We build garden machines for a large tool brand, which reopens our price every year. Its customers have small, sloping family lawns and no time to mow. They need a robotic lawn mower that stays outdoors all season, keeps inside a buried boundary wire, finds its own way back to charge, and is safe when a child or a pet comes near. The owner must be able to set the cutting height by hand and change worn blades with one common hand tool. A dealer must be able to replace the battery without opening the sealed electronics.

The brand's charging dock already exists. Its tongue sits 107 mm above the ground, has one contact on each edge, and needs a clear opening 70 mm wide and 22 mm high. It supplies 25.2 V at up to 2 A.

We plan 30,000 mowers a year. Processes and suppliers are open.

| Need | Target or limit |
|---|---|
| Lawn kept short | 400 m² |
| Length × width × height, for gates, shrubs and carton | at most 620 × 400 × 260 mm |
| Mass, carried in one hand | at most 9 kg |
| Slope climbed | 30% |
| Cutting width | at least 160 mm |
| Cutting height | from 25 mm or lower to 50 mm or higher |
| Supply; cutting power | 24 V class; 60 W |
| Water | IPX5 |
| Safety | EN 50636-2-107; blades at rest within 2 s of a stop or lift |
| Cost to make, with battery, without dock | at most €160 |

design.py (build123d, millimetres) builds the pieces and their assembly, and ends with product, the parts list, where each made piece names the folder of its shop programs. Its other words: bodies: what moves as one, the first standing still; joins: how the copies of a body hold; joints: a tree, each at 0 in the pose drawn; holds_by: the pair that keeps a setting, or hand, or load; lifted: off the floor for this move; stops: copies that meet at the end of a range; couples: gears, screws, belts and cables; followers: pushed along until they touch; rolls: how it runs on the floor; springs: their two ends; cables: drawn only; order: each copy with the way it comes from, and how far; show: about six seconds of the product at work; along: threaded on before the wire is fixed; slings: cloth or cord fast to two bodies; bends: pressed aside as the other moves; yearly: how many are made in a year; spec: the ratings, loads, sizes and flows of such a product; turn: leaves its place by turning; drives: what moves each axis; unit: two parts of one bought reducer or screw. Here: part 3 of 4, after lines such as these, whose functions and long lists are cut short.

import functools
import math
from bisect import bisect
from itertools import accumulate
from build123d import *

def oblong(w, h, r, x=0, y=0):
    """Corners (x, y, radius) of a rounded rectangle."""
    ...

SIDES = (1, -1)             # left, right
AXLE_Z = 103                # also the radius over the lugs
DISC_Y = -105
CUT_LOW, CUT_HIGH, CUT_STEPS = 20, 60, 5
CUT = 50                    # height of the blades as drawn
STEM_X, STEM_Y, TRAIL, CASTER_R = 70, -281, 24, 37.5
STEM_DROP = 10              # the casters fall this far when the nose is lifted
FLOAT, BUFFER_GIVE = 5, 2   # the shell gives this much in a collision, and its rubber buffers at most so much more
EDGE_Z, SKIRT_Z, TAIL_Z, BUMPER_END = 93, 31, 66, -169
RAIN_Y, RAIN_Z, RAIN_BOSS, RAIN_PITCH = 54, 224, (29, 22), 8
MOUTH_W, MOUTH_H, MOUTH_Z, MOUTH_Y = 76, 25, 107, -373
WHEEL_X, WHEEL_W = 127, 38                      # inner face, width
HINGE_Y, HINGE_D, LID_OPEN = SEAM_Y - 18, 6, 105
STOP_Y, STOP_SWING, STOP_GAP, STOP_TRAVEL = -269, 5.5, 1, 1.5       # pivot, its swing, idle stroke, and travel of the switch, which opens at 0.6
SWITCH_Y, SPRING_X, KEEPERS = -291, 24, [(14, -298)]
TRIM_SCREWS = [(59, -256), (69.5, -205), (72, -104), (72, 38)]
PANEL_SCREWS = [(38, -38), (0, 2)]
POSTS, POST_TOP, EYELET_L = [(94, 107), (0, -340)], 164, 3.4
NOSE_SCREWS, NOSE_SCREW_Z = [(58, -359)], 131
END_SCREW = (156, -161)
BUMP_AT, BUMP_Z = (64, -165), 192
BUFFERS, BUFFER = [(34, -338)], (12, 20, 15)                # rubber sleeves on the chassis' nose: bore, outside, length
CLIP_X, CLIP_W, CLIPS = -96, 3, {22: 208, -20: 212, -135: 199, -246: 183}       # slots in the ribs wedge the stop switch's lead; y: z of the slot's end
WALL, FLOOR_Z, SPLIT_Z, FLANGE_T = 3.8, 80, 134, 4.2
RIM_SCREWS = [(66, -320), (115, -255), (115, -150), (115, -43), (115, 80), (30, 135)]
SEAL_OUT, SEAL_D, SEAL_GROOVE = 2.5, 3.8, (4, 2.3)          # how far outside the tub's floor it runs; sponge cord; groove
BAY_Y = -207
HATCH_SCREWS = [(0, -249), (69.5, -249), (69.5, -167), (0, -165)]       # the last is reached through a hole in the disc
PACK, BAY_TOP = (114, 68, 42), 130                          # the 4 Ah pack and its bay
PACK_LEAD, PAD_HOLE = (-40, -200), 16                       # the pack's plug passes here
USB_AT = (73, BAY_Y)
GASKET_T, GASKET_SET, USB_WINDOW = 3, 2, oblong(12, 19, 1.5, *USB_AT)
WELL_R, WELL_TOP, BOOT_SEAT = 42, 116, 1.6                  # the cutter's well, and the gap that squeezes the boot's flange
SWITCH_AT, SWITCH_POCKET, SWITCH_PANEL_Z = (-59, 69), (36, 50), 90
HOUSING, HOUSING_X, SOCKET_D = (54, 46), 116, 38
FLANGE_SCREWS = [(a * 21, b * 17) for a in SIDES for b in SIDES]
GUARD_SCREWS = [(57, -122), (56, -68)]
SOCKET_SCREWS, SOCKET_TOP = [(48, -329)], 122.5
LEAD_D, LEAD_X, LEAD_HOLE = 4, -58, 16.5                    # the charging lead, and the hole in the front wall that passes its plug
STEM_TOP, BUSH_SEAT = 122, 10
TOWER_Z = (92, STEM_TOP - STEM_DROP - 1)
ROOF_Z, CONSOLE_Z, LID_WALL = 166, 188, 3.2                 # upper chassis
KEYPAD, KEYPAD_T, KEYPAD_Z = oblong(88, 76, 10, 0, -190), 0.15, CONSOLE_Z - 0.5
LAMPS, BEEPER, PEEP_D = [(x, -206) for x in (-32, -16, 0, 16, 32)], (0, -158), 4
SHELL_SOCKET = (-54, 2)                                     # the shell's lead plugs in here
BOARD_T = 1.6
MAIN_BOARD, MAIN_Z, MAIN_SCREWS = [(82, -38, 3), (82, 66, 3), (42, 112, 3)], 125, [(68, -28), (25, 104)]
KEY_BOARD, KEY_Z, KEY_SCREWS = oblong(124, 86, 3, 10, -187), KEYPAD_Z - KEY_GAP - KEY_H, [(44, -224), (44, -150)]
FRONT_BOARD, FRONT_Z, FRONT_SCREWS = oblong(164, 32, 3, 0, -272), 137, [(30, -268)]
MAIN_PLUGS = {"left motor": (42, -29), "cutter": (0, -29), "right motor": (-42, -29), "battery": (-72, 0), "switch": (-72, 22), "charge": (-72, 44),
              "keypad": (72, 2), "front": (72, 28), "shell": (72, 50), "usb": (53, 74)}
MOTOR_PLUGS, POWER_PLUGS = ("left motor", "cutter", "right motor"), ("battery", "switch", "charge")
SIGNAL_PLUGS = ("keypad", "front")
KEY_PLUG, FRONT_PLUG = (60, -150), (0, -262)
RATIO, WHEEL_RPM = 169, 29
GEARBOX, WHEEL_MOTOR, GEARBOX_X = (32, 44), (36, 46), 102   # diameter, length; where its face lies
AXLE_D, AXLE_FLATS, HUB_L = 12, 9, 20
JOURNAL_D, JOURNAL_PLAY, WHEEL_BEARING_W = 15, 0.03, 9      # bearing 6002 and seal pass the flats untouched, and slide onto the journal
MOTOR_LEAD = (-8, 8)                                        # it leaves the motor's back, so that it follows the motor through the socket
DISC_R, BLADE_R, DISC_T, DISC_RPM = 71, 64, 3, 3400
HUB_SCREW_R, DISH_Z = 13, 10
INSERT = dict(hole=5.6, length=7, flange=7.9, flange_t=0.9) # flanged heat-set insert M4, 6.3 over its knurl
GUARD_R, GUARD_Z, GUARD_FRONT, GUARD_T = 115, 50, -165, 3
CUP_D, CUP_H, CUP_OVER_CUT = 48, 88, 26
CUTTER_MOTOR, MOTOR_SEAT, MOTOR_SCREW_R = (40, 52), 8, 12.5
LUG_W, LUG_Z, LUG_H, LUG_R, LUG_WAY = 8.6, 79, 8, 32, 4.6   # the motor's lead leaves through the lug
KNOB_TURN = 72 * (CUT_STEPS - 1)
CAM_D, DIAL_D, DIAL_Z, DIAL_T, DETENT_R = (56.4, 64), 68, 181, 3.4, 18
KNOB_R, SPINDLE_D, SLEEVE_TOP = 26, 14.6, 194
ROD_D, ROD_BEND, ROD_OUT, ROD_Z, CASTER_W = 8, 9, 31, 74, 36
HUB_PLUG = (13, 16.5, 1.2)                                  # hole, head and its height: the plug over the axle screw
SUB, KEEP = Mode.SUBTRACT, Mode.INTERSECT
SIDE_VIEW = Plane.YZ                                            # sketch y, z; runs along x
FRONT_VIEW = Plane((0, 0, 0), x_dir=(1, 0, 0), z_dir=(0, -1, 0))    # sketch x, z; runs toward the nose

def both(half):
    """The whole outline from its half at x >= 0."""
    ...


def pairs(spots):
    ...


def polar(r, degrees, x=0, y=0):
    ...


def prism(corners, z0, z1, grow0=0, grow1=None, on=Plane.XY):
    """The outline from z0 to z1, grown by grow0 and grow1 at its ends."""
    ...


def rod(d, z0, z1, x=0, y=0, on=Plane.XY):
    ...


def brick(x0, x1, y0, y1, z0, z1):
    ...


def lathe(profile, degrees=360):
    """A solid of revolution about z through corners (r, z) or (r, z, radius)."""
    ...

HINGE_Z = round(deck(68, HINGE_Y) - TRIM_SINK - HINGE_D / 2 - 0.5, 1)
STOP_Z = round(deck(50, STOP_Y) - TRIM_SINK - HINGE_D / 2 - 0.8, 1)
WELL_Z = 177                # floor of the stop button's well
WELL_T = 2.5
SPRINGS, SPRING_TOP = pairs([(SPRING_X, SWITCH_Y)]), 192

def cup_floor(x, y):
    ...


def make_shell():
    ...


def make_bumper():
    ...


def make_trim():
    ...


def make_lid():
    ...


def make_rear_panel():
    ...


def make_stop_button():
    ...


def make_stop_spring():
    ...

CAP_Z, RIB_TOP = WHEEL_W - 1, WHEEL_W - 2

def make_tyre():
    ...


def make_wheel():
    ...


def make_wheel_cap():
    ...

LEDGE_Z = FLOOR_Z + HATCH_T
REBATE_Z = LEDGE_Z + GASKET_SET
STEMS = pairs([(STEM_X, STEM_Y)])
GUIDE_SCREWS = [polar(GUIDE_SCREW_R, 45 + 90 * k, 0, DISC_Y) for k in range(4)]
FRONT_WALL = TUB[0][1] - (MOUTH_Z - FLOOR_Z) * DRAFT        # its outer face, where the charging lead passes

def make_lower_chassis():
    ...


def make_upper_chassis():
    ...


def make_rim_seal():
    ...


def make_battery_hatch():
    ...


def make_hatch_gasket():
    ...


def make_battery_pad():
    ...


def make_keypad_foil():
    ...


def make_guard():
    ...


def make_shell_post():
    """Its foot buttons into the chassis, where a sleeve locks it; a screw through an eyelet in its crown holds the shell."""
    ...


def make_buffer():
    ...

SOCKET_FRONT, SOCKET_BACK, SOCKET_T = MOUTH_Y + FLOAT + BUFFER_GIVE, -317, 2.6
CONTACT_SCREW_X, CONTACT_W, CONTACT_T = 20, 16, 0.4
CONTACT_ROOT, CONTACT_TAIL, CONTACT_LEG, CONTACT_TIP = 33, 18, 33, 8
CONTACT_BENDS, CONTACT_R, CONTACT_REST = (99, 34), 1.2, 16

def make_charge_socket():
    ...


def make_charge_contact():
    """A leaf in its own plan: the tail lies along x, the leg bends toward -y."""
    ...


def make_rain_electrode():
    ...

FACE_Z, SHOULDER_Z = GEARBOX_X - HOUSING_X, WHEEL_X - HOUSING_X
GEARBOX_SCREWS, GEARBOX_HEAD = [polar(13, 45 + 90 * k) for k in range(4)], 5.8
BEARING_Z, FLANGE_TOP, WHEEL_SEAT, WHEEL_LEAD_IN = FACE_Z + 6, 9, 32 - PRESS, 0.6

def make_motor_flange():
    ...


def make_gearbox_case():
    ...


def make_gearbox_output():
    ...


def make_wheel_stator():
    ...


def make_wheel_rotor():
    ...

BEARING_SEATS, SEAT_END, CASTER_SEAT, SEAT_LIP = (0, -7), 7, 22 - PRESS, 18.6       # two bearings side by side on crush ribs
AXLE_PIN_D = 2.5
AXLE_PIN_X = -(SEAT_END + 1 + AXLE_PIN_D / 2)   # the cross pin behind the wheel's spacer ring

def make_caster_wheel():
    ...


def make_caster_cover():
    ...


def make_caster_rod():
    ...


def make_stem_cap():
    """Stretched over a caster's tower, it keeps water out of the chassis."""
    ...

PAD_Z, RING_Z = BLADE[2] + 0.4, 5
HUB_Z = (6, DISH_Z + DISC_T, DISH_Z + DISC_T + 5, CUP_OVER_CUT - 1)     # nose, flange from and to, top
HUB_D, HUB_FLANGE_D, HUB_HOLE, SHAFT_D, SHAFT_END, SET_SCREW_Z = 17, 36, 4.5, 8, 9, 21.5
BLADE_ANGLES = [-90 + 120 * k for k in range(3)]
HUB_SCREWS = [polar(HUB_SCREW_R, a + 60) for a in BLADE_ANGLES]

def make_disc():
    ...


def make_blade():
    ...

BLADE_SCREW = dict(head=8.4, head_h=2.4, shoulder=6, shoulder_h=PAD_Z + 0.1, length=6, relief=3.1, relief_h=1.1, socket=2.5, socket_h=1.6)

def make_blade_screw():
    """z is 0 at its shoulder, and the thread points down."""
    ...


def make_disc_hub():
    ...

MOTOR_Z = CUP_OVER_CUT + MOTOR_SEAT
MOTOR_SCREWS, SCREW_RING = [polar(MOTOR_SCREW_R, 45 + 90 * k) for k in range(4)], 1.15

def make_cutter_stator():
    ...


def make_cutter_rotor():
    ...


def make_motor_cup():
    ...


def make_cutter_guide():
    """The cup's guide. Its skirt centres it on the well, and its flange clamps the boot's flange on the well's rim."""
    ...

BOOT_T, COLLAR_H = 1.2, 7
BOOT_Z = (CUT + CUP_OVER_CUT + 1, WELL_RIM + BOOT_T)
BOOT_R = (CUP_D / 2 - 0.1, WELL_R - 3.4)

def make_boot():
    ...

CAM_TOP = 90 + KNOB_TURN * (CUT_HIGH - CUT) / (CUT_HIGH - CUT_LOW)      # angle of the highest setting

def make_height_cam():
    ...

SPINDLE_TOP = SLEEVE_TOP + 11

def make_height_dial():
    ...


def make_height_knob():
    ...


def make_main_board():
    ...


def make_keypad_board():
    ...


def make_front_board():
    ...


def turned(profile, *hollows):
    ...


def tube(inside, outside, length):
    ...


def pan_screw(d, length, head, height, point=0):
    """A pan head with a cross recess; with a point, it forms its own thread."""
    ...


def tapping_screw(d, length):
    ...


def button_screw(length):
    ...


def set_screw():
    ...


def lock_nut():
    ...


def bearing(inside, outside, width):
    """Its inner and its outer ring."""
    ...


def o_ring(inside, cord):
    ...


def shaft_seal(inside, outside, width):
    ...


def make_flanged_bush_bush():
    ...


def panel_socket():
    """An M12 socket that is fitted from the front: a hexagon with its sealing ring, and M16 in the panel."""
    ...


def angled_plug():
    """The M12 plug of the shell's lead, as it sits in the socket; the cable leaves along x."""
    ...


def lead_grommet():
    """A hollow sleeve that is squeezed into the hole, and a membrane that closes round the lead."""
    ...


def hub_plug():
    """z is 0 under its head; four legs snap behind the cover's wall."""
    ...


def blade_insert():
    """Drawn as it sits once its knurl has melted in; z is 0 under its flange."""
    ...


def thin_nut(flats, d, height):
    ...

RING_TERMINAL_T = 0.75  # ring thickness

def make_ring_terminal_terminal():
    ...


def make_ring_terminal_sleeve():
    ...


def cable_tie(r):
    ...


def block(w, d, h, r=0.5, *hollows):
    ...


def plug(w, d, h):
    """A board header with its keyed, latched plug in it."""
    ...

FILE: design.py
def usb_socket():
    with BuildPart() as socket:
        add([prism(oblong(10, 17, 1), -1, 0), prism(oblong(8, 15, 0.5), 0, 16)])
        add(prism(both([(8.1, WALL + 0.05, 0), (7.4, WALL + 2.5, 0)]), -2.5, 2.5, on=SIDE_VIEW))      # barbs
        add(brick(-2.6, 2.6, -6.2, 6.2, -1, 9) - brick(0.2, 2, -5.5, 5.5, 0, 9), mode=SUB)
    return socket.part


def rocker_housing():
    with BuildPart() as housing:
        add([prism(oblong(15, 21, 1), 0, 2), brick(-6.4, 6.4, -9.5, 9.5, -12.5, 0), *(brick(-2.4, 2.4, y - 0.4, y + 0.4, -20, -12) for y in (0, 7))])
        add(prism([(-10.1, -2.05, 0), (-9.4, -4, 0), (9.4, -4, 0), (10.1, -2.05, 0)], -3, 3, on=SIDE_VIEW))      # barbs
        add(brick(-5.3, 5.3, -8.3, 8.3, -4, 3), mode=SUB)
    return housing.part


def rocker():
    with BuildPart() as part:
        add(prism([(-7.4, -1, 0), (7.4, -1, 0), (7.4, 2.4, 0.5), (0, 3, 8), (-7.4, 5.2, 0.5)], -5.25, 5.25, on=SIDE_VIEW))
    return part.part


def stop_switch_body():
    with BuildPart() as body:
        add([lathe([(0, -18), (5.5, -18), (5.5, -12), (6, -12), (6, 0), (7, 0), (6.6, 1.5), (4.55, 1.5), (4.55, -6), (0, -6)]),
             *(brick(x - 0.25, x + 0.25, -1.4, 1.4, -23, -17) for x in (-2.5, 2.5))])
    return body.part


def shaft_collar():
    return turned([(4, 0), (8, 0), (8, 8), (4, 8)], rod(4, 0, 9, 0, 4, FRONT_VIEW))


def ball(d):
    with BuildPart() as part:
        Sphere(d / 2)
    return part.part


# ---------------------------------------------------------------- places
FLIP = Rot(180, 0, 0)
HERE = Location()
OUTWARD = [Rot(0, 0, 90 * s) * Rot(90, 0, 0) for s in SIDES]                # z points out of the left or right side, y up
DRIVES = [Pos(s * HOUSING_X, 0, AXLE_Z) * turn for s, turn in zip(SIDES, OUTWARD)]
MOTORS = [place * Pos(0, 0, FACE_Z) * Rot(0, 0, 90 - 90 * s) for place, s in zip(DRIVES, SIDES)]        # both leads lie toward the nose
WHEELS = [place * Pos(0, 0, SHOULDER_Z) for place in DRIVES]
CASTERS = [Pos(*p) for p in STEMS]
CASTER_HUBS = [place * Pos(0, TRAIL, CASTER_R) * OUTWARD[1] for place in CASTERS]
CUTTER = Pos(0, DISC_Y, CUT)
CUP = CUTTER * Pos(0, 0, CUP_OVER_CUT)
ON_AXIS = Pos(0, DISC_Y)
BLADES = [CUTTER * Rot(0, 0, a) * Pos(BLADE_R, 0) for a in BLADE_ANGLES]
MAIN_SWITCH = Pos(*SWITCH_AT, SWITCH_PANEL_Z) * FLIP
STOP_SWITCH = Pos(0, SWITCH_Y, WELL_Z)
ROOF_SOCKET = Pos(*SHELL_SOCKET, ROOF_Z)
DETENT = (*polar(DETENT_R, 90, 0, DISC_Y), CONSOLE_Z - LID_WALL)
CONTACTS = [Pos(0, SOCKET_BACK + CONTACT_T / 2, MOUTH_Z) * Rot(0, 90 - 90 * s, 0) * Pos(CONTACT_ROOT, 0) for s in SIDES]
BOARD_TOP = MAIN_Z + BOARD_T
PLUG_H = 11
PACK_TOP = LEDGE_Z + PACK[2]
ELECTRODES, SOCKET_END = pairs([(RAIN_PITCH / 2, RAIN_Y)]), RAIN_Z - 16
TERMINALS = [Pos(s * CONTACT_SCREW_X, SOCKET_BACK + CONTACT_T + 0.5, MOUTH_Z) * Rot(-90, 0, 180) for s in SIDES]      # both point to the right


def plug_place(name):
    x, y = MAIN_PLUGS[name]
    return Pos(x, y, BOARD_TOP) * Rot(0, 0, 90 * (abs(x) > 70))


if __name__ == "__main__":
    screw_42, screw_35, short_35 = tapping_screw(4.2, 16), tapping_screw(3.5, 13), tapping_screw(3.5, 9.5)
    short_29, screw_22 = tapping_screw(2.9, 9.5), tapping_screw(2.2, 13)
    m3_short, m3_long, m4_pan = pan_screw(3, 8, 5.6, 2.4), pan_screw(3, 12, 5.6, 2.4), pan_screw(4, 8, 8, 3.1)
    button_8, button_12, grub = button_screw(8), button_screw(12), set_screw()
    keeper, wide_washer, wheel_washer, nut = tube(3.7, 11, 0.8), tube(4.3, 12, 1), tube(8.4, 16, 1.6), lock_nut()
    wheel_inner, wheel_outer = bearing(JOURNAL_D, 32, WHEEL_BEARING_W)
    caster_inner, caster_outer = bearing(ROD_D, 22, 7)
    wheel_seal, flange_ring, bush, collar, lift_magnet = shaft_seal(JOURNAL_D, 32, 7), o_ring(38, 2), make_flanged_bush_bush(), shaft_collar(), tube(4.1, 12, 3)
    terminal, terminal_sleeve, contact_washer = make_ring_terminal_terminal(), make_ring_terminal_sleeve(), tube(3.2, 7, 0.5)
    insert, axle_pin, axle_plug, buffer = blade_insert(), tube(1.5, AXLE_PIN_D + 0.04, 12), hub_plug(), make_buffer()
    eyelet = turned([(1.9, 0), (2.5, 0), (2.5, 0.8 - EYELET_L), (4.6, 0.8 - EYELET_L), (4.6, -EYELET_L), (1.9, -EYELET_L)])
    receptacle = turned([(0.8, 0), (2.4, 0), (2.4, 13), (1.5, 13), (1.5, 5), (0.8, 5)])
    post_sleeve, screw_ring, axle_ring = tube(5.3, 10, 10), o_ring(3, 1.5), tube(8.2, 12, 1)
    motor_plug, power_plug, signal_plug, low_plug = plug(16, 8, PLUG_H), plug(12, 8, PLUG_H), plug(18, 5.5, PLUG_H), plug(18, 5.5, 6)
    flange, case, output, stator, rotor = make_motor_flange(), make_gearbox_case(), make_gearbox_output(), make_wheel_stator(), make_wheel_rotor()
    post, contact, electrode, spring = make_shell_post(), make_charge_contact(), make_rain_electrode(), make_stop_spring()
    crank, stem_cap, blade, blade_screw = make_caster_rod(), make_stem_cap(), make_blade(), make_blade_screw()
    assembly = Compound(children=[
        HERE * make_lower_chassis(),  # Lower chassis-1
        HERE * make_upper_chassis(),  # Upper chassis-1
        Pos(0, 0, SPLIT_Z - SEAL_GROOVE[1] / 2) * make_rim_seal(),  # Rim seal-1
        *[Pos(*p, SPLIT_Z + LID_WALL) * screw_42 for p in pairs(RIM_SCREWS)],  # Chassis screw
        ROOF_SOCKET * panel_socket(),  # Shell socket-1
        ROOF_SOCKET * Pos(0, 0, -LID_WALL) * thin_nut(19, 16, 3),  # Shell socket nut-1
        ROOF_SOCKET * angled_plug(),  # Shell plug-1
        Pos(LEAD_X, FRONT_WALL, MOUTH_Z) * Rot(90, 0, 0) * lead_grommet(),  # Lead grommet-1
        *[Pos(*p, SPLIT_Z) * buffer for p in pairs(BUFFERS)],  # Buffer
        Pos(*BEEPER, CONSOLE_Z - LID_WALL) * turned([(0, -0.3), (4.5, -0.3), (4.5, 0), (0, 0)]),  # Vent-1
        MAIN_SWITCH * rocker_housing(),  # Main switch-1
        MAIN_SWITCH * rocker(),  # Main switch rocker-1
        Pos(*USB_AT, REBATE_Z) * usb_socket(),  # USB socket-1
        Pos(0, BAY_Y, LEDGE_Z) * block(*PACK, 6),  # Battery-1
        Pos(*PACK_LEAD, PACK_TOP) * power_plug,  # Battery plug-1
        Pos(0, 0, BAY_TOP - 6.5) * make_battery_pad(),  # Battery pad-1
        Pos(0, 0, LEDGE_Z - (GASKET_T - GASKET_SET) / 2) * make_hatch_gasket(),  # Hatch gasket-1
        Pos(0, 0, FLOOR_Z) * make_battery_hatch(),  # Battery hatch-1
        *[Pos(*p, FLOOR_Z + 0.8) * FLIP * screw_35 for p in pairs(HATCH_SCREWS)],  # Hatch screw
        ON_AXIS * make_guard(),  # Guard-1
        *[Pos(*p, FLOOR_Z - GUARD_T) * FLIP * screw_35 for p in pairs(GUARD_SCREWS)],  # Guard screw
        *[Pos(*p, SPLIT_Z) * post for p in pairs(POSTS)],  # Shell post
        HERE * make_charge_socket(),  # Charging socket-1
        *[place * contact for place in CONTACTS],  # Charging contact
        *[place * Pos(0, 0, -0.5) * contact_washer for place in TERMINALS],  # Contact washer
        *[place * terminal for place in TERMINALS],  # Ring terminal
        *[place * terminal_sleeve for place in TERMINALS],  # Terminal sleeve
        *[place * Pos(0, 0, RING_TERMINAL_T) * short_29 for place in TERMINALS],  # Contact screw
        *[Pos(*p, SOCKET_TOP - 2.8) * FLIP * screw_35 for p in pairs(SOCKET_SCREWS)],  # Socket screw
        Pos(0, 0, MAIN_Z) * make_main_board(),  # Main board-1
        *[plug_place(name) * motor_plug for name in MOTOR_PLUGS],  # Motor plug
        *[plug_place(name) * power_plug for name in POWER_PLUGS],  # Power plug
        *[plug_place(name) * signal_plug for name in SIGNAL_PLUGS],  # Signal plug
        plug_place("shell") * plug(10, 5.5, PLUG_H),  # Sensor plug-1
        plug_place("usb") * plug(12, 5.5, PLUG_H),  # USB plug-1
        *[Pos(*p, BOARD_TOP) * short_29 for p in pairs(MAIN_SCREWS)],  # Main board screw
        Pos(0, 0, KEY_Z - BOARD_T) * make_keypad_board(),  # Keypad board-1
        Pos(0, 0, FRONT_Z) * Rot(0, 180, 0) * make_front_board(),  # Front board-1
        Pos(*KEY_PLUG, KEY_Z) * low_plug,  # Low plug-1
        Pos(*FRONT_PLUG, FRONT_Z - BOARD_T) * Rot(0, 180, 0) * low_plug,  # Low plug-2
        *[Pos(*p, KEY_Z - BOARD_T) * FLIP * short_29 for p in pairs(KEY_SCREWS)],  # Keypad screw
        *[Pos(*p, FRONT_Z - BOARD_T) * FLIP * short_29 for p in pairs(FRONT_SCREWS)],  # Front board screw
        Pos(0, 0, KEYPAD_Z) * make_keypad_foil(),  # Keypad foil-1
        STOP_SWITCH * stop_switch_body(),  # Stop switch-1
        STOP_SWITCH * turned([(0, -4), (4.5, -4), (4.5, 3.5, 0.5), (0, 3.5)]),  # Stop switch plunger-1
        STOP_SWITCH * Pos(0, 0, -WELL_T) * thin_nut(14, 12, 3),  # Stop switch nut-1
        STOP_SWITCH * turned([(0, -26), (6.8, -26, 1), (6.8, -12), (5.3, -12), (5.3, -23.2), (0, -23.2)]),  # Stop plug-1
        *[place * flange for place in DRIVES],  # Motor flange
        *[place * Pos(0, 0, -0.75) * flange_ring for place in DRIVES],  # Flange O-ring
        *[place * Pos(*p, 3.5) * screw_35 for place in DRIVES for p in FLANGE_SCREWS],  # Flange screw
        *[place * case for place in MOTORS],  # Gearbox case
        *[place * output for place in MOTORS],  # Gearbox output
        *[place * stator for place in MOTORS],  # Wheel motor stator
        *[place * rotor for place in MOTORS],  # Wheel motor rotor
        *[place * Pos(*p, 3) * m3_short for place in MOTORS for p in GEARBOX_SCREWS],  # Gearbox screw
        *[place * Pos(0, 0, BEARING_Z) * wheel_inner for place in DRIVES],  # Wheel bearing inner ring
        *[place * Pos(0, 0, BEARING_Z) * wheel_outer for place in DRIVES],  # Wheel bearing outer ring
        *[place * Pos(0, 0, BEARING_Z + WHEEL_BEARING_W) * wheel_seal for place in DRIVES],  # Wheel shaft seal
        *[place * make_wheel() for place in WHEELS],  # Wheel
        *[place * make_tyre() for place in WHEELS],  # Tyre
        *[place * Pos(0, 0, HUB_L) * wheel_washer for place in WHEELS],  # Wheel washer
        *[place * Pos(0, 0, HUB_L + 1.6) * nut for place in WHEELS],  # Wheel nut
        *[place * Pos(0, 0, CAP_Z) * make_wheel_cap() for place in WHEELS],  # Wheel cap
        *[place * Pos(0, 0, TOWER_Z[0]) * FLIP * bush for place in CASTERS],  # Lower stem bush
        *[place * Pos(0, 0, TOWER_Z[1]) * bush for place in CASTERS],  # Upper stem bush
        *[place * Pos(0, 0, TOWER_Z[1]) * stem_cap for place in CASTERS],  # Stem cap
        *[place * crank for place in CASTERS],  # Caster rod
        *[place * Pos(0, 0, TOWER_Z[0] - 9) * collar for place in CASTERS],  # Stem collar
        *[place * Pos(0, -9, TOWER_Z[0] - 5) * Rot(90, 0, 0) * grub for place in CASTERS],  # Collar set screw
        *[place * Pos(0, 0, STEM_TOP) * wide_washer for place in CASTERS],  # Stem washer
        *[place * Pos(0, 0, STEM_TOP + 1) * lift_magnet for place in CASTERS],  # Lift magnet
        *[place * Pos(0, 0, STEM_TOP + 4) * button_12 for place in CASTERS],  # Stem screw
        *[place * make_caster_wheel() for place in CASTER_HUBS],  # Caster wheel
        *[place * FLIP * make_caster_cover() for place in CASTER_HUBS],  # Caster cover
        *[place * Pos(0, 0, z) * caster_inner for place in CASTER_HUBS for z in BEARING_SEATS],  # Caster bearing inner ring
        *[place * Pos(0, 0, z) * caster_outer for place in CASTER_HUBS for z in BEARING_SEATS],  # Caster bearing outer ring
        *[place * Pos(0, 0, BEARING_SEATS[1]) * FLIP * wide_washer for place in CASTER_HUBS],  # Axle washer
        *[place * Pos(0, 0, SEAT_END) * axle_ring for place in CASTER_HUBS],  # Axle ring
        *[place * Pos(AXLE_PIN_X, TRAIL, CASTER_R - 6) * axle_pin for place in CASTERS],  # Axle pin
        *[place * FLIP * Pos(0, 0, CASTER_W / 2 - HUB_PLUG[2]) * axle_plug for place in CASTER_HUBS],  # Axle plug
        *[place * Pos(0, 0, BEARING_SEATS[1] - 1) * FLIP * button_8 for place in CASTER_HUBS],  # Axle screw
        ON_AXIS * make_cutter_guide(),  # Cutter guide-1
        *[Pos(*p, WELL_TOP) * screw_35 for p in GUIDE_SCREWS],  # Guide screw
        ON_AXIS * make_height_cam(),  # Height cam-1
        ON_AXIS * make_height_dial(),  # Height dial-1
        ON_AXIS * make_height_knob(),  # Height knob-1
        ON_AXIS * Pos(0, 0, SPINDLE_TOP + 2.4) * short_35,  # Knob screw-1
        ON_AXIS * Pos(0, 0, SLEEVE_TOP - 1.4) * o_ring(14, 2),  # Knob O-ring-1
        Pos(*DETENT) * turned([(2.55, 0), (3, 0), (3, 7), (0, 7), (0, 6), (2.55, 6)]),  # Detent plunger-1
        Pos(*DETENT) * Pos(0, 0, 1.2) * ball(5),  # Detent ball-1
        CUP * make_motor_cup(),  # Motor cup-1
        CUP * shaft_seal(SHAFT_D, 16, 5),  # Cutter shaft seal-1
        CUTTER * Pos(0, 0, MOTOR_Z) * make_cutter_stator(),  # Cutter motor stator-1
        CUTTER * Pos(0, 0, MOTOR_Z) * make_cutter_rotor(),  # Cutter motor rotor-1
        *[CUP * Pos(*p, MOTOR_SEAT - SCREW_RING / 2) * screw_ring for p in MOTOR_SCREWS],  # Screw O-ring
        *[CUP * Pos(*p) * FLIP * m3_long for p in MOTOR_SCREWS],  # Cutter motor screw
        ON_AXIS * make_boot(),  # Boot-1
        ON_AXIS * Pos(0, 0, BOOT_Z[0] + 1.5) * cable_tie(BOOT_R[0] + BOOT_T - 0.2),  # Cup tie-1
        CUTTER * make_disc_hub(),  # Disc hub-1
        CUTTER * Pos(0, -8.5, SET_SCREW_Z) * Rot(90, 0, 0) * grub,  # Hub set screw-1
        CUTTER * Pos(0, 0, HUB_Z[0]) * FLIP * button_8,  # Hub screw-1
        CUTTER * make_disc(),  # Disc-1
        *[CUTTER * Pos(*p, DISH_Z) * FLIP * m4_pan for p in HUB_SCREWS],  # Disc screw
        *[place * Pos(0, 0, RING_Z + DISC_T) * insert for place in BLADES],  # Blade insert
        *[place * blade for place in BLADES],  # Blade
        *[place * Pos(0, 0, PAD_Z) * FLIP * blade_screw for place in BLADES],  # Blade screw
        HERE * make_shell(),  # Shell-1
        HERE * make_bumper(),  # Bumper-1
        HERE * make_trim(),  # Trim-1
        HERE * make_rear_panel(),  # Rear panel-1
        HERE * make_lid(),  # Lid-1
        HERE * make_stop_button(),  # Stop button-1
        *[Pos(*p, WELL_Z) * spring for p in SPRINGS],  # Stop spring
        *[Pos(*p, RAIN_Z - 0.8) * electrode for p in ELECTRODES],  # Rain electrode
        *[Pos(*p, SOCKET_END) * receptacle for p in ELECTRODES],  # Electrode receptacle
        *[Pos(*p, WELL_Z - WELL_T) * FLIP * keeper for p in pairs(KEEPERS)],  # Keeper washer
        *[Pos(*p, WELL_Z - WELL_T - 0.8) * FLIP * short_29 for p in pairs(KEEPERS)],  # Keeper screw
        Pos(*BUMP_AT, BUMP_Z) * turned([(0, 0), (5, 0), (5, 4), (0, 4)]),  # Bump magnet-1
        *[Pos(*p, cup_floor(*p) - 2.5) * FLIP * short_35 for p in pairs(TRIM_SCREWS + PANEL_SCREWS)],  # Trim screw
        *[Pos(*p, NOSE_SCREW_Z - 3) * FLIP * screw_35 for p in pairs(NOSE_SCREWS)],  # Nose screw
        *[Pos(*p, SKIRT_Z + 0.7) * FLIP * screw_22 for p in pairs([END_SCREW])],  # Bumper screw
        *[Pos(*p, POST_TOP) * eyelet for p in pairs(POSTS)],  # Post eyelet
        *[Pos(*p, POST_TOP - EYELET_L) * FLIP * screw_35 for p in pairs(POSTS)],  # Post screw
        *[Pos(*p, SPLIT_Z - FLANGE_T - 2.5) * post_sleeve for p in pairs(POSTS)],  # Post sleeve
    ])


# ---------------------------------------------------------------- product
BLACK, MATT, ORANGE, GREY, RED = "#26272b plastic", "#37383b plastic", "#ff7d1f plastic", "#a3a5a8 plastic", "#d8322c plastic"
UP, DOWN, LEFT, RIGHT, AHEAD, BEHIND = [0, 0, 1], [0, 0, -1], [1, 0, 0], [-1, 0, 0], [0, -1, 0], [0, 1, 0]
HANDS = (("left", 1, LEFT, RIGHT), ("right", 2, RIGHT, LEFT))       # name, number of its copies, outward, inward
GEARMOTOR = "brushless motor 24 V 20 W with Hall sensors and planetary gearbox 32 mm, 169:1, 4.5 N m"
CUTTER_UNIT = "brushless motor 40 mm, 24 V 60 W, 3400 rpm, with Hall sensors and two ball bearings"
STOP_UNIT = "panel push button 12 mm, momentary, raised, normally closed, IP67, 2 A"
ROCKER_UNIT = "sealed rocker switch 21 x 15, IP65 with its panel gasket, 1-pole, 10 A"
CASTER_BEARING = "sealed ball bearing 608-2RS, 8 x 22 x 7"
PLUNGER_UNIT = "smooth ball plunger 6 x 7, stainless, 6 to 12 N"
PACK_UNIT = "lithium-ion battery pack 6S2P, 21.6 V (25.2 V full) 4 Ah, with protection board, fuse, thermistor and latched plug"
SOCKET_UNIT = "circular connector M12 A, 4 pins, panel, front mount, IP67, 4 A, with its lead"
TERMINAL_UNIT = "crimp ring terminal M3, red, 0.5-1.5 mm2"
PATCH = " with locking patch"


def copies(name, *numbers):
    return [f"{name}-{k}" for k in numbers]


def every(name, count):
    return copies(name, *range(1, count + 1))


def made(folder, material, finish, **more):
    return {"folder": folder, "material": material, "finish": finish, **more}


def unit(name, material, finish, grams, **more):
    return {"bought": name, "material": material, "finish": finish, "grams": grams, **more}


def standard(what, finish, *names):
    return {name: {"bought": what, "finish": finish} for name in names}


def thread(d, pitch, start, end, male=False):
    return {"male": male, "d": d, "pitch": pitch, "from": list(start), "to": list(end)}


def put(names, way=None, travel=40, **more):
    return {"put": [names] if isinstance(names, str) else names, **({"from": way, "travel": travel} if way else {}), **more}


def gearmotor(k):
    return [f"{name}-{k}" for name in ("Gearbox case", "Gearbox output", "Wheel motor stator", "Wheel motor rotor")]


def rings_of(name, k):
    return [f"{name} bearing inner ring-{k}", f"{name} bearing outer ring-{k}"]


def drive_steps(side, k, out, inward):
    four = range(4 * k - 3, 4 * k + 1)
    return [{"group": f"{side} drive", "steps": [put(f"Motor flange-{k}"), put(gearmotor(k), inward, 70), put(copies("Gearbox screw", *four), out),
                                                 put(rings_of("Wheel", k), out, 55),
                                                 put(f"Wheel shaft seal-{k}", out, 45), put(f"Flange O-ring-{k}", inward, 110)]},
            put(f"@{side} drive", out, 120), put(copies("Flange screw", *four), out)]


def caster_steps(side, k):
    return [{"group": f"{side} caster wheel", "steps": [put(f"Caster wheel-{k}"), put(rings_of("Caster", 2 * k - 1), LEFT, 20), put(rings_of("Caster", 2 * k), LEFT, 15),
                                                        put(f"Caster cover-{k}", LEFT, 25)]},
            {"group": f"{side} caster", "steps": [put(f"Caster rod-{k}"), put(f"Stem collar-{k}", UP, 45), put(f"Collar set screw-{k}", AHEAD, 15),
                                                  put(f"Axle pin-{k}", DOWN, 15), put(f"Axle ring-{k}", LEFT, 20),
                                                  put(f"@{side} caster wheel", LEFT),
                                                  put(f"Axle washer-{k}", LEFT, 20), put(f"Axle screw-{k}", LEFT, 25), put(f"Axle plug-{k}", LEFT, 15)]},
            put(f"@{side} caster", DOWN, 60), *(put(f"{name}-{k}", UP) for name in ("Stem washer", "Lift magnet", "Stem screw", "Stem cap"))]


# The tyre is moulded onto the wheel, not pushed on
def wheel_steps(side, k, out, _):
    return [{"group": f"{side} wheel", "steps": [put(f"Wheel-{k}"), put(f"Tyre-{k}", out, 45)]}, put(f"@{side} wheel", out, 45),
            *(put(f"{name}-{k}", out, 30) for name in ("Wheel washer", "Wheel nut", "Wheel cap"))]


def cable(d, colour, *points):
    """Points on the chassis, unless a body is named first; a direction may follow the point."""
    rows = [p if isinstance(p[0], str) else ("chassis", *p) for p in points]
    return {"d": d, "finish": f"{colour} rubber", "through": [[p[0], list(p[1:4]), *map(list, p[4:])] for p in rows]}


def into(name, dx=0):
    return (MAIN_PLUGS[name][0] + dx, MAIN_PLUGS[name][1], BOARD_TOP + PLUG_H, DOWN)


ALL_PLUGS = [*every("Motor plug", 3), *every("Power plug", 3), *every("Signal plug", 2), "Sensor plug-1", "USB plug-1"]
LEG_OUT = polar(CONTACT_LEG, 180 - CONTACT_BENDS[0])
LUG_WAY_Z = CUT + CUP_OVER_CUT + LUG_Z + 2 + LUG_WAY / 2
MOTOR_BACK = GEARBOX_X - GEARBOX[1] - WHEEL_MOTOR[1] - 1
FORK = (-62, 58, 196)       # where the shell's lead parts for the electrodes and the stop switch

product = {
    "name": "Robotic lawn mower",
    "yearly": 30000,
    "pieces": {
        "Shell": made("shell", "ASA", BLACK),
        "Bumper": made("bumper", "ASA", ORANGE),
        "Trim": made("trim", "ASA", ORANGE),
        "Rear panel": made("rear_panel", "ASA", MATT),
        "Lid": made("lid", "ASA", MATT),
        "Stop button": made("stop_button", "ASA", RED),
        "Stop spring": made("stop_spring", "stainless steel 304", "stainless steel"),
        "Rain electrode": made("rain_electrode", "stainless steel 304", "stainless steel"),
        "Lower chassis": made("lower_chassis", "ABS", MATT),
        "Upper chassis": made("upper_chassis", "ABS", MATT),
        "Rim seal": made("rim_seal", "foam", "grey foam"),
        "Battery hatch": made("battery_hatch", "PP-GF30", MATT),
        "Hatch gasket": made("hatch_gasket", "foam", "black foam"),
        "Battery pad": made("battery_pad", "foam", "dark grey foam"),
        "Keypad foil": made("keypad_foil", "PET", "light grey plastic", flexible=True),
        "Guard": made("guard", "PP-GF30", MATT),
        "Shell post": made("shell_post", "rubber EPDM", "black rubber"),
        "Buffer": made("buffer", "rubber EPDM", "black rubber"),
        "Charging socket": made("charge_socket", "ASA", BLACK),
        "Charging contact": made("charge_contact", "phosphor bronze", "nickel", flexible=True),
        "Motor flange": made("motor_flange", "PA6-GF30", MATT),
        "Wheel": made("wheel", "PP-GF30", ORANGE),
        "Tyre": made("tyre", "TPE", "#2b2b2d plastic"),
        "Wheel cap": made("wheel_cap", "ASA", GREY),
        "Caster rod": made("caster_rod", "stainless steel 304", "polished stainless steel"),
        "Caster wheel": made("caster_wheel", "PP", MATT),
        "Caster cover": made("caster_cover", "PP", MATT),
        "Stem cap": made("stem_cap", "TPE", BLACK),
        "Height cam": made("height_cam", "acetal (POM)", "white plastic"),
        "Height dial": made("height_dial", "acetal (POM)", "white plastic"),
        "Height knob": made("height_knob", "ABS", ORANGE),
        "Cutter guide": made("cutter_guide", "PP-GF30", MATT),
        "Motor cup": made("motor_cup", "PBT-GF30", BLACK),
        "Boot": made("boot", "rubber EPDM", "black rubber"),
        "Disc hub": made("disc_hub", "aluminium 6061-T6", "black anodised aluminium"),
        "Disc": made("disc", "PA6-GF30", MATT),
        "Blade": made("blade", "stainless steel 420", "stainless steel"),
        "Blade screw": made("blade_screw", "stainless steel 304", "stainless steel",
                            threads=[thread(4, 0.7, (0, 0, -BLADE_SCREW["relief_h"]), (0, 0, -BLADE_SCREW["length"]), True)]),
        "Main board": made("main_board", "FR4", "green"),
        "Keypad board": made("keypad_board", "FR4", "green"),
        "Front board": made("front_board", "FR4", "green"),
        "Gearbox case": unit(GEARMOTOR, "steel", "steel", 165, threads=[thread(3, 0.5, (*p, 0), (*p, -7)) for p in GEARBOX_SCREWS]),
        "Gearbox output": unit(GEARMOTOR, "steel", "steel", 125,
                               threads=[thread(8, 1.25, (0, 0, WHEEL_X - GEARBOX_X + HUB_L), (0, 0, WHEEL_X - GEARBOX_X + HUB_L + 12), True)]),
        "Wheel motor stator": unit(GEARMOTOR, "steel", "zinc steel", 170),
        "Wheel motor rotor": unit(GEARMOTOR, "steel", "steel", 55),
        "Cutter motor stator": unit(CUTTER_UNIT, "steel", "zinc steel", 290, threads=[thread(3, 0.5, (*p, 0), (*p, 6)) for p in MOTOR_SCREWS]),
        "Cutter motor rotor": unit(CUTTER_UNIT, "steel", "steel", 90, threads=[thread(4, 0.7, (0, 0, SHAFT_END - MOTOR_Z), (0, 0, SHAFT_END - MOTOR_Z + 9))]),
        "Battery": unit(PACK_UNIT, "lithium-ion cells", "blue plastic", 620),
        "Battery plug": unit(PACK_UNIT, "pa66", "white plastic", 2),
        "Main switch": unit(ROCKER_UNIT, "pa66", "black plastic", 3),
        "Main switch rocker": unit(ROCKER_UNIT, "pa66", "light grey plastic", 1),
        "Stop switch": unit(STOP_UNIT, "stainless steel 304", "stainless steel", 5, threads=[thread(12, 0.75, (0, 0, 0), (0, 0, -12), True)]),
        "Stop switch plunger": unit(STOP_UNIT, "stainless steel 304", "stainless steel", 1),
        "Stop switch nut": unit(STOP_UNIT, "brass", "nickel", 1, threads=[thread(12, 0.75, (0, 0, 0), (0, 0, -3))]),
        "Detent plunger": unit(PLUNGER_UNIT, "stainless steel 304", "stainless steel", 0.6),
        "Detent ball": unit(PLUNGER_UNIT, "hardened steel", "steel", 0.5),
        "USB socket": unit("USB-A panel socket, snap-in, with lead", "pbt", "black plastic", 6),
        "Motor plug": unit("board header with latched plug, 2 x 4 pins, 3 mm pitch, 5 A", "pa66", "white plastic", 3),
        "Power plug": unit("board header with latched plug, 3 pins, 3.96 mm pitch, 10 A", "pa66", "white plastic", 2),
        "Signal plug": unit("board header with latched plug, 8 pins, 2 mm pitch", "pa66", "white plastic", 1),
        "Sensor plug": unit("board header with latched plug, 4 pins, 2 mm pitch", "pa66", "white plastic", 1),
        "USB plug": unit("board header with latched plug, 5 pins, 2 mm pitch", "pa66", "white plastic", 1),
        "Low plug": unit("board header with side-entry plug, 8 pins, 2 mm pitch", "pa66", "white plastic", 1),
        "Shell socket": unit(SOCKET_UNIT, "brass", "nickel", 20, threads=[thread(16, 1.5, (0, 0, 0), (0, 0, -15), True), thread(12, 1, (0, 0, 4), (0, 0, -5))]),
        "Shell socket nut": unit(SOCKET_UNIT, "brass", "nickel", 2.8, threads=[thread(16, 1.5, (0, 0, 0), (0, 0, -3))]),
        "Shell plug": unit("circular cable plug M12 A, 4 pins, angled, moulded on its lead, IP67, 4 A", "TPU", "black plastic", 14,
                           threads=[thread(12, 1, (0, 0, 4), (0, 0, -4), True)]),

        "Stop plug": unit("sealed push-on socket for a 12 mm push button, 2 pins, keyed", "TPU", "black plastic", 1.5),
        "Lead grommet": unit("push-in sealing grommet M16, cable 3 to 5 mm, panel 1 to 4 mm, IP67", "rubber EPDM", "black rubber", 2),
        "Vent": unit("vent membrane on a self-adhesive polyester ring, 9 mm, for sound and pressure, IP67", "PET", "white plastic", 0.02),
        "Ring terminal": unit(TERMINAL_UNIT, "copper, tinned", "tin", 0.42),
        "Terminal sleeve": unit(TERMINAL_UNIT, "pvc", "red plastic", 0.08),
        "Electrode receptacle": unit("crimp receptacle for a 3 mm pin, insulated", "brass, tinned", "blue plastic", 0.6),
        "Post eyelet": unit("flanged spacer for a rubber mount, 3.8 x 5 x 3.4, flange 9.2", "brass", "brass", 0.6),
        "Post sleeve": unit("round spacer M5 x 10, bore 5.3, outside 10, nylon", "pa66", "black plastic", 0.65),
        "Axle ring": unit("spacer ring for a 608 bearing, 8 x 12 x 1, stainless", "stainless steel 304", "stainless steel", 0.5),
        "Keeper washer": unit("large washer ISO 7093 M3.5, stainless", "stainless steel 304", "stainless steel", 0.5),
        "Wheel shaft seal": unit("rotary shaft seal 15 x 32 x 7, type A, nbr", "rubber NBR", "black rubber", 8),
        "Cutter shaft seal": unit("rotary shaft seal 8 x 16 x 5, type A, nbr", "rubber NBR", "black rubber", 2),
        "Lower stem bush": unit("flanged plain bush 8 x 10 x 7.5, flange 15, plastic", "filled pa6 with solid lubricant", "dark grey plastic", 0.45),
        "Upper stem bush": unit("flanged plain bush 8 x 10 x 7.5, flange 15, plastic", "filled pa6 with solid lubricant", "dark grey plastic", 0.45),
        "Stem collar": unit("shaft collar DIN 705 A 8, stainless", "stainless steel 304", "stainless steel", 9, threads=[thread(4, 0.7, (0, -8, 4), (0, -4, 4))]),
        "Axle pin": unit("slotted spring pin ISO 8752 2.5 x 12, stainless", "stainless spring steel 301", "stainless steel", 0.3),
        "Axle plug": unit("short snap-in screw cap for a 13 mm hole, low head 16.5, wall to 2.2", "pa66", "black plastic", 0.5),
        "Blade insert": unit("flanged heat-set insert M4 x 7.9, knurl 6.3 for a 5.6 hole", "brass", "brass", 1.1,
                             threads=[thread(4, 0.7, (0, 0, -INSERT["length"]), (0, 0, INSERT["flange_t"]))]),
        **{name: unit("large washer ISO 7093 M4, stainless", "stainless steel 304", "stainless steel", 0.8) for name in ("Stem washer", "Axle washer")},
        "Lift magnet": unit("ring magnet 12 x 4 x 3, magnetised along, neodymium", "neodymium", "nickel", 2.2),
        "Caster bearing inner ring": unit(CASTER_BEARING, "bearing steel", "steel", 4),
        "Caster bearing outer ring": unit(CASTER_BEARING, "bearing steel", "steel", 8),
        "Cup tie": unit("cable tie 3.6 x 200", "pa66", "black plastic", 0.8),
        **standard("MAGNET 10x4", "nickel", "Bump magnet"),
        **standard("BEARING 6002", "steel", "Wheel bearing inner ring", "Wheel bearing outer ring"),
        **standard("ORING 38x2", "black rubber", "Flange O-ring"),
        **standard("ORING 14x2", "black rubber", "Knob O-ring"),
        **standard("ORING 3x1.5", "black rubber", "Screw O-ring"),
        **standard("TAPPING 4.2x16", "stainless steel", "Chassis screw"),
        **standard("TAPPING 3.5x13", "blackened stainless steel", "Hatch screw", "Guard screw", "Socket screw", "Flange screw", "Nose screw", "Post screw",
                   "Guide screw"),
        **standard("TAPPING 3.5x9.5", "stainless steel", "Trim screw", "Knob screw"),
        **standard("TAPPING 2.2x13", "blackened stainless steel", "Bumper screw"),
        **standard("TAPPING 2.9x9.5", "stainless steel", "Contact screw", "Main board screw", "Keypad screw", "Front board screw", "Keeper screw"),
        **standard("ISO7045 M3x8" + PATCH, "stainless steel", "Gearbox screw"),
        **standard("ISO7045 M3x12" + PATCH, "stainless steel", "Cutter motor screw"),
        **standard("ISO7045 M4x8" + PATCH, "blackened stainless steel", "Disc screw"),
        **standard("ISO7380 M4x8" + PATCH, "stainless steel", "Axle screw"),
        **standard("ISO7380 M4x8" + PATCH, "blackened stainless steel", "Hub screw"),
        **standard("ISO7380 M4x12" + PATCH, "stainless steel", "Stem screw"),
        **standard("ISO4026 M4x5" + PATCH, "stainless steel", "Collar set screw", "Hub set screw"),
        **standard("ISO7089 M3", "brass", "Contact washer"),
        **standard("ISO7089 M8", "stainless steel", "Wheel washer"),
        **standard("ISO7040 M8", "stainless steel", "Wheel nut"),
    },
    "bodies": {
        "chassis": ["Lower chassis-1"],
        **{f"{side} wheel": [f"{n}-{k}" for n in ("Wheel", "Tyre", "Wheel cap", "Wheel washer", "Wheel nut", "Gearbox output",
                                                  "Wheel bearing inner ring")] for side, k, *_ in HANDS},
        **{f"{side} rotor": [f"Wheel motor rotor-{k}"] for side, k, *_ in HANDS},
        **{f"{side} caster": [*(f"{n}-{k}" for n in ("Caster rod", "Stem collar", "Collar set screw", "Stem washer", "Lift magnet", "Stem screw", "Axle washer",
                                                     "Axle screw", "Axle ring", "Axle pin")),
                              *copies("Caster bearing inner ring", 2 * k - 1, 2 * k)] for side, k, *_ in HANDS},
        **{f"{side} caster wheel": [f"Caster wheel-{k}", f"Caster cover-{k}", f"Axle plug-{k}",
                                    *copies("Caster bearing outer ring", 2 * k - 1, 2 * k)] for side, k, *_ in HANDS},
        "knob": ["Height cam-1", "Height dial-1", "Height knob-1", "Knob screw-1"],
        "detent": ["Detent ball-1"],
        "cup": ["Motor cup-1", "Cutter shaft seal-1", "Cutter motor stator-1", *every("Cutter motor screw", 4), *every("Screw O-ring", 4), "Cup tie-1"],
        "disc": ["Disc-1", "Disc hub-1", "Cutter motor rotor-1", "Hub set screw-1", "Hub screw-1", *every("Disc screw", 3), *every("Blade insert", 3),
                 *every("Blade screw", 3)],
        **{f"blade {k}": [f"Blade-{k}"] for k in (1, 2, 3)},
        "shell": ["Shell-1", "Bumper-1", "Trim-1", "Rear panel-1", "Bump magnet-1", *every("Rain electrode", 2), *every("Stop spring", 2), *every("Trim screw", 11),
                  *every("Electrode receptacle", 2), *every("Nose screw", 2), *every("Bumper screw", 2), *every("Post eyelet", 3), *every("Post screw", 3),
                  "Stop switch-1", "Stop switch nut-1", "Stop plug-1"],
        "lid": ["Lid-1"],
        "stop button": ["Stop button-1", *every("Keeper washer", 2), *every("Keeper screw", 2)],
        "stop plunger": ["Stop switch plunger-1"],
        "rocker": ["Main switch rocker-1"],
    },
    "joins": [
        ["Main switch-1", "Lower chassis-1", "snap"], ["USB socket-1", "Lower chassis-1", "snap"],
        ["Keypad foil-1", "Upper chassis-1", "glue"], ["Vent-1", "Upper chassis-1", "glue"],
        ["Detent plunger-1", "Upper chassis-1", "glue"], ["Bump magnet-1", "Shell-1", "glue"], ["Lead grommet-1", "Lower chassis-1", "snap"],
        ["Stop plug-1", "Stop switch-1", "press"], *([name, "Lower chassis-1", "press"] for name in every("Buffer", 2)),
        # Cup tie-1 clamps the boot's collar to the cup; as that is another body, the boot stands under slings
        ["Cutter shaft seal-1", "Motor cup-1", "press"],
        ["Low plug-1", "Keypad board-1", "solder"], ["Low plug-2", "Front board-1", "solder"], *([name, "Main board-1", "solder"] for name in ALL_PLUGS),
        *([name, "Lower chassis-1", "snap"] for name in every("Shell post", 3)), *([name, "Shell-1", "press"] for name in every("Rain electrode", 2)),
        *([f"Post sleeve-{k}", f"Shell post-{k}", "press"] for k in (1, 2, 3)),
        *([name, "Disc-1", "press"] for name in every("Blade insert", 3)),      # the knurled inserts are melted in from the disc's back
        *(join for k in (1, 2) for join in (
            # only the outer ring is pressed, so that no force passes the gears; the inner ring is set with retaining compound
            [f"Wheel bearing outer ring-{k}", f"Motor flange-{k}", "press"], [f"Wheel bearing inner ring-{k}", f"Gearbox output-{k}", "glue"],
            [f"Wheel shaft seal-{k}", f"Motor flange-{k}", "press"], [f"Tyre-{k}", f"Wheel-{k}", "overmould"], [f"Wheel cap-{k}", f"Wheel-{k}", "snap"],
            [f"Lower stem bush-{k}", "Lower chassis-1", "press"], [f"Upper stem bush-{k}", "Lower chassis-1", "press"], [f"Stem cap-{k}", "Lower chassis-1", "press"],
            [f"Caster cover-{k}", f"Caster wheel-{k}", "weld"], [f"Axle plug-{k}", f"Caster cover-{k}", "snap"], [f"Axle pin-{k}", f"Caster rod-{k}", "press"],
            [f"Electrode receptacle-{k}", f"Rain electrode-{k}", "press"])),        # a receptacle grips by its own spring, and pulls off
        *([f"Caster bearing outer ring-{k}", f"Caster wheel-{(k + 1) // 2}", "press"] for k in (1, 2, 3, 4)),
    ],
    "joints": [
        *({"name": f"{side} {what}", "type": "hinge", "on": "chassis", "moves": f"{side} {what}", "at": [out[0] * x, 0, AXLE_Z], "axis": LEFT}
          for side, k, out, _ in HANDS for what, x in (("wheel", GEARBOX_X + 11), ("rotor", GEARBOX_X - 66))),
        # the casters swivel without end; one whole turn is listed
        *({"name": f"{side} caster", "type": "turn-slide", "on": "chassis", "moves": f"{side} caster", "at": [out[0] * STEM_X, STEM_Y, sum(TOWER_Z) / 2], "axis": UP,
           "range": {"slide": [-STEM_DROP, 0], "turn": [-180, 180]}, "holds_by": "load", "lifted": True} for side, k, out, _ in HANDS),
        *({"name": f"{side} caster wheel", "type": "hinge", "on": f"{side} caster", "moves": f"{side} caster wheel", "at": [out[0] * STEM_X, STEM_Y + TRAIL, CASTER_R],
           "axis": LEFT}
          for side, k, out, _ in HANDS),
        {"name": "height knob", "type": "hinge", "on": "chassis", "moves": "knob", "at": [0, DISC_Y, CONSOLE_Z], "axis": DOWN,
         "range": [CAM_TOP - 90 - KNOB_TURN, CAM_TOP - 90], "holds_by": ["Detent ball-1", "Height dial-1"]},
        {"name": "detent", "type": "slide", "on": "chassis", "moves": "detent", "at": list(DETENT), "axis": UP, "range": [0, 1.2]},
        {"name": "cut height", "type": "slide", "on": "chassis", "moves": "cup", "at": [0, DISC_Y, WELL_TOP], "axis": UP, "range": [CUT_LOW - CUT, CUT_HIGH - CUT]},
        {"name": "disc", "type": "hinge", "on": "cup", "moves": "disc", "at": [0, DISC_Y, CUT + MOTOR_Z], "axis": UP},
        *({"name": f"blade {k}", "type": "hinge", "on": "disc", "moves": f"blade {k}", "at": [*polar(BLADE_R, a, 0, DISC_Y), CUT],
           "axis": UP} for k, a in enumerate(BLADE_ANGLES, 1)),
        # the shell also swings about its tail pin, 0.7 degrees each way to the same buffers; only its slide is listed
        {"name": "shell float", "type": "slide", "on": "chassis", "moves": "shell", "at": [0, DISC_Y, POST_TOP], "axis": BEHIND, "range": [-FLOAT, FLOAT]},
        {"name": "lid", "type": "hinge", "on": "shell", "moves": "lid", "at": [0, HINGE_Y, HINGE_Z], "axis": RIGHT, "range": [0, LID_OPEN], "holds_by": "hand"},
        {"name": "stop button", "type": "hinge", "on": "shell", "moves": "stop button", "at": [0, STOP_Y, STOP_Z], "axis": LEFT, "range": [0, STOP_SWING]},
        {"name": "stop plunger", "type": "slide", "on": "shell", "moves": "stop plunger", "at": [0, SWITCH_Y, WELL_Z], "axis": DOWN, "range": [0, STOP_TRAVEL]},
        {"name": "main switch", "type": "hinge", "on": "chassis", "moves": "rocker", "at": [*SWITCH_AT, SWITCH_PANEL_Z - 1], "axis": LEFT, "range": [0, 20],
         "holds_by": ["Main switch rocker-1", "Main switch-1"]},
    ],
    "stops": [
        *({"joint": "height knob", "at": at, "between": ["Height cam-1", "Motor cup-1"]} for at in (CAM_TOP - 90 - KNOB_TURN, CAM_TOP - 90)),
        *({"joint": "shell float", "at": at, "between": ["Shell-1", "Buffer-1"]} for at in (-FLOAT, FLOAT)),
        *({"joint": f"{side} caster.slide", "at": at, "between": [f"{a}-{k}", f"{b}-{k}"]}
          for side, k, *_ in HANDS for at, a, b in ((0, "Stem collar", "Lower stem bush"), (-STEM_DROP, "Stem washer", "Upper stem bush"))),
        {"joint": "lid", "at": 0, "between": ["Lid-1", "Shell-1"]}, {"joint": "lid", "at": LID_OPEN, "between": ["Lid-1", "Shell-1"]},
        {"joint": "stop button", "at": 0, "between": ["Keeper washer-1", "Shell-1"]}, {"joint": "stop button", "at": STOP_SWING, "between": ["Stop button-1", "Shell-1"]},
    ],
    "couples": [{"follows": f"{side} rotor", "drive": f"{side} wheel", "ratio": RATIO, "between": [f"Wheel motor rotor-{k}", f"Gearbox output-{k}"],
                 "unit": True} for side, k, *_ in HANDS],
    "followers": [
        # the dial's ramp pushes the cup down as the cam's lifts it, with 0.5 of play; only the lower ramp is listed
        {"joint": "cut height", "between": ["Motor cup-1", "Height cam-1"], "toward": -1},
        {"joint": "detent", "between": ["Detent ball-1", "Height dial-1"], "toward": -1},
        {"joint": "stop plunger", "between": ["Stop switch plunger-1", "Stop button-1"], "toward": -1},
    ],
    "springs": [*({"copy": f"Stop spring-{k}", "from": ["shell", [*p, WELL_Z]], "to": ["stop button", [*p, SPRING_TOP]]} for k, p in enumerate(SPRINGS, 1)),
                *({"copy": f"Shell post-{k}", "from": ["chassis", [*p, SPLIT_Z]], "to": ["shell", [*p, POST_TOP]]} for k, p in enumerate(pairs(POSTS), 1))],
    "slings": [["Boot-1", "chassis", "cup"]],
    "bends": [*([f"Shell post-{k}", other] for k in (1, 2, 3) for other in ("Shell-1", f"Post screw-{k}", f"Post eyelet-{k}"))],
    "drives": [
        *({"joint": f"{side} wheel", "by": [f"Wheel motor stator-{k}", f"Wheel motor rotor-{k}"], "rated": 2.5, "peak": 4.5, "speed": 6 * WHEEL_RPM,
           "brake": False} for side, k, *_ in HANDS),
        {"joint": "disc", "by": ["Cutter motor stator-1", "Cutter motor rotor-1"], "rated": 0.15, "peak": 0.22, "speed": 6 * DISC_RPM, "brake": False},
    ],
    "rolls": {"along": AHEAD, "wheels": [*([f"{side} wheel", f"Tyre-{k}"] for side, k, *_ in HANDS),
                                         *([f"{side} caster wheel", f"Caster wheel-{k}"] for side, k, *_ in HANDS)]},
    # Rails: VBAT 21.6 V, 8 A, from the pack through the main switch and fuse F1; VMOT, 8 A, VBAT through soft-start transistor Q3 and relay K1; +5V, 1 A, from
    #   step-down converter U5, also for K1's coil and, through switch U9, the USB socket; +3V3, 0.15 A, from regulator U6.
    # Charging: the dock's charger gives 25.2 V, 2 A through fuse F2, transistor Q2, diode D2 and shunt R2 to the pack, ahead of the main switch.
    #   U5 is fed from VBAT through diode D5 and from the dock through D6, so the controller starts in the dock with a flat pack.
    # Left wheel motor, 1.8 A peak: driver U2, plug J1. Cutter motor, 4.5 A peak: driver U3, plug J2. Right wheel motor: driver U4, plug J3.
    #   Each lead has three phases and five Hall wires, which are the encoder.
    # Stop: the switch opens K1 and Q3, which cuts all three drives. No motor has a brake of its own: K1 at rest lays VMOT on resistor R1, 1.8 ohms, which stops
    #   the disc in 1.8 s with no supply.
    # Battery and thermistor J4, main switch J5, charging contacts J6, keypad board with keys, lights, beeper and bump sensor J7, front board with two wire
    #   coils and two lift sensors J8, stop switch and rain electrodes through the shell's socket J9, USB socket J10. The tilt sensor is on the main board.
    "cables": [
        *(cable(4, "black", (s * MOTOR_BACK, MOTOR_LEAD[0], AXLE_Z + s * MOTOR_LEAD[1], inward), (-s, -20, AXLE_Z + s * MOTOR_LEAD[1] + 1), (s * 6, -38, 111 + 4 * s),
                (s * 22, -52, 122), (s * 39, -57, 139), (s * 42, -43, 152, BEHIND), into(f"{side} motor")) for (side, _, _, inward), s in zip(HANDS, SIDES)),
        cable(4, "black", ("cup", 0, DISC_Y - 6, CUT + MOTOR_Z + CUTTER_MOTOR[1], UP), ("cup", 0, DISC_Y - 1, LUG_WAY_Z - 7), ("cup", 0, DISC_Y + 17, LUG_WAY_Z, BEHIND),
              ("cup", 0, DISC_Y + 36, LUG_WAY_Z, BEHIND), (-12, -56, 157), (-29, -50, 153), (-30, -33, 151),
              (-14, -29, 152, LEFT), into("cutter")),
        cable(5, "red", (*PACK_LEAD, PACK_TOP + PLUG_H, UP), (-30, -205, 153), (-28, -228, 152), (-55, -236, 150), (-76, -205, 151), (-80, -140, 153), (-80, -40, 154),
              (-73, -16, 154, BEHIND), into("battery")),        # its loop lets the pack come out of the bay to be unplugged
        cable(4, "red", (-62, 66, 108, RIGHT), (-80, 62, 111), (-90, 52, 127), (-93, 37, 145), (-84, 25, 151), into("switch")),
        *(cable(1.8, colour, (s * CONTACT_SCREW_X - 15, SOCKET_BACK + 2.55, MOUTH_Z, RIGHT), *over, (-40, SOCKET_BACK + 2.55, MOUTH_Z + s, RIGHT),
                (-46, -320.5, MOUTH_Z + s, AHEAD), (-52, -326.5, MOUTH_Z + s, RIGHT), (LEAD_X, -320.5, MOUTH_Z + s, BEHIND), (LEAD_X, -315, MOUTH_Z + s, BEHIND))
          for colour, s, over in (("red", 1, [(-10, -314, 110), (-24, -314, 113)]), ("black", -1, []))),
        cable(LEAD_D, "black", (LEAD_X, -315, MOUTH_Z, BEHIND), (LEAD_X, -300, MOUTH_Z, BEHIND), (-54, -282, 108), (-58, -262, 113), (-80, -244, 118), (-91, -200, 122),
              (-92, -100, 126), (-86, -48, 133), (-62, -16, 142), (-59, 8, 145), (-64, 31, 152), into("charge")),
        # the three leads of the upper chassis each have 200 mm to spare, so that it can stand beside the tub while they are plugged
        cable(3, "grey", (KEY_PLUG[0], KEY_PLUG[1] + 2.75, KEY_Z + 3, BEHIND), (61, -128, 176), (70, -110, 166), (84, -124, 156), (87, -170, 153), (72, -200, 151),
              (54, -182, 149), (54, -140, 147), (58, -80, 147), (70, -30, 150), (72, -6, 150), into("keypad")),
        cable(3, "grey", (0, FRONT_PLUG[1] + 2.75, FRONT_Z - 4.6, BEHIND), (1, -250, 135), (0, -225, 140), (-6, -180, 141), (12, -158, 141), (30, -180, 141),
              (34, -225, 141), (58, -240, 141), (82, -208, 141), (86, -120, 142), (86, -10, 148), (76, 22, 150), into("front")),
        cable(3, "yellow", (*SHELL_SOCKET, ROOF_Z - 15, DOWN), (-48, 13, 140), (-44, 50, 149), (-30, 92, 152), (10, 102, 152), (24, 70, 153), (6, 20, 153), (24, -4, 153),
              (48, 14, 153), (52, 42, 153), (64, 50, 151), into("shell")),
        cable(3, "black", (*USB_AT, REBATE_Z + 16, UP), (77, -200, 116), (88, -165, 126), (93, -60, 128), (90, 30, 135), (82, 62, 145), (63, 73, 149), into("usb")),
        # the shell's lead: its loop lets the shell be raised to reach the plug
        cable(5, "black", (SHELL_SOCKET[0] + 28, SHELL_SOCKET[1], ROOF_Z + 21.5, LEFT), (20, -8, 182), (62, -4, 176), (78, 22, 174), (56, 44, 174), (0, 38, 176),
              (-36, 44, 186), ("shell", *FORK, RIGHT)),
        *(cable(1.6, "blue", ("shell", x, y, SOCKET_END, DOWN), ("shell", x - 7, y + 5, 200 - x / 4), ("shell", -36, y + 9, 198 - x / 4), ("shell", *FORK, RIGHT))
          for x, y in ELECTRODES),
        cable(CLIP_W, "yellow", ("shell", *FORK, RIGHT), ("shell", -86, 50, 200), *(("shell", CLIP_X, y, z - CLIP_W / 2, AHEAD) for y, z in CLIPS.items()),
              ("shell", -94, -276, 175), ("shell", -80, -302, 171), ("shell", -52, -315, 165), ("shell", -14, -315, 156), ("shell", -2, -307, 154),
              ("shell", 0, SWITCH_Y - 6.8, WELL_Z - 23, BEHIND)),
    ],
    "order": [
        put("Lower chassis-1"), put(["Main switch-1", "Main switch rocker-1"], DOWN), put("USB socket-1", DOWN),
        put(every("Lower stem bush", 2), DOWN), put(every("Upper stem bush", 2), UP), put(every("Shell post", 3), UP, 15), put(every("Buffer", 2), UP, 20),
        *(step for hand in HANDS for step in drive_steps(*hand)),
        {"group": "cup", "steps": [put("Motor cup-1"), put("Cutter shaft seal-1", DOWN, 15), put(every("Screw O-ring", 4), UP, 85),
                                   put(["Cutter motor stator-1", "Cutter motor rotor-1"], UP, 115), put(every("Cutter motor screw", 4), DOWN)]},
        # the cutter is built on the bench, where the boot is tied and the dial is keyed to the cam in plain view
        {"group": "cutter", "steps": [put("Cutter guide-1"), put("Height cam-1", UP, 70), put("@cup", UP, 130), put("Height dial-1", UP, 60), put("Boot-1", DOWN, 70),
                                      put("Cup tie-1", in_place="tied")]},
        put("@cutter", UP, 90), put(every("Guide screw", 4), UP),
        put("Battery pad-1", DOWN, 60), put(["Battery-1", "Battery plug-1"], DOWN, 60), put("Hatch gasket-1", DOWN), put("Battery hatch-1", DOWN),
        put(every("Hatch screw", 6), DOWN),
        *(step for side, k, *_ in HANDS for step in caster_steps(side, k)),
        {"group": "socket", "steps": [put("Charging socket-1"),
                                      *(put(f"Charging contact-{k}", path=[[s * LEG_OUT[0], LEG_OUT[1], 0], [0, 15, 0]]) for k, s in enumerate(SIDES, 1)),
                                      put(every("Contact washer", 2), BEHIND, 10), *(put([f"Ring terminal-{k}", f"Terminal sleeve-{k}"], BEHIND, 10) for k in (1, 2)),
                                      put(every("Contact screw", 2), BEHIND, 15)]},
        # the grommet comes on the charging lead, whose plug goes through the hole ahead of it
        put("Lead grommet-1", AHEAD, 15), put("@socket", AHEAD, 55), put(every("Socket screw", 2), DOWN),
        {"group": "main board", "steps": [put("Main board-1"), put(ALL_PLUGS, UP, 15)]}, put("@main board", UP), put(every("Main board screw", 4), UP),
        put("Rim seal-1", UP, 60),
        {"group": "keypad board", "steps": [put("Keypad board-1"), put("Low plug-1", UP, 10)]},
        {"group": "front board", "steps": [put("Front board-1"), put("Low plug-2", DOWN, 10)]},
        {"group": "upper chassis", "steps": [
            put("Upper chassis-1"), put("Shell socket-1", UP, 25), put("Shell socket nut-1", DOWN), put("Vent-1", DOWN, 60),
            put(["Detent plunger-1", "Detent ball-1"], DOWN, 60), put("@keypad board", DOWN, 60), put(every("Keypad screw", 4), DOWN, 60), put("@front board", DOWN),
            put(every("Front board screw", 2), DOWN), put("Keypad foil-1", UP, 15)]},
        put("@upper chassis", UP, 80), put(every("Chassis screw", 12), UP), put("Knob O-ring-1", UP, 15), put("Height knob-1", UP, 20), put("Knob screw-1", UP, 20),
        put("Guard-1", DOWN, 60), put(every("Guard screw", 4), DOWN),
        put("Disc hub-1", DOWN), put("Hub screw-1", DOWN), put("Hub set screw-1", AHEAD, 15),
        {"group": "disc", "steps": [put("Disc-1"), put(every("Blade insert", 3), UP, 15)]}, put("@disc", DOWN), put(every("Disc screw", 3), DOWN),
        put(every("Blade", 3), DOWN), put(every("Blade screw", 3), DOWN),
        *(step for hand in HANDS for step in wheel_steps(*hand)),
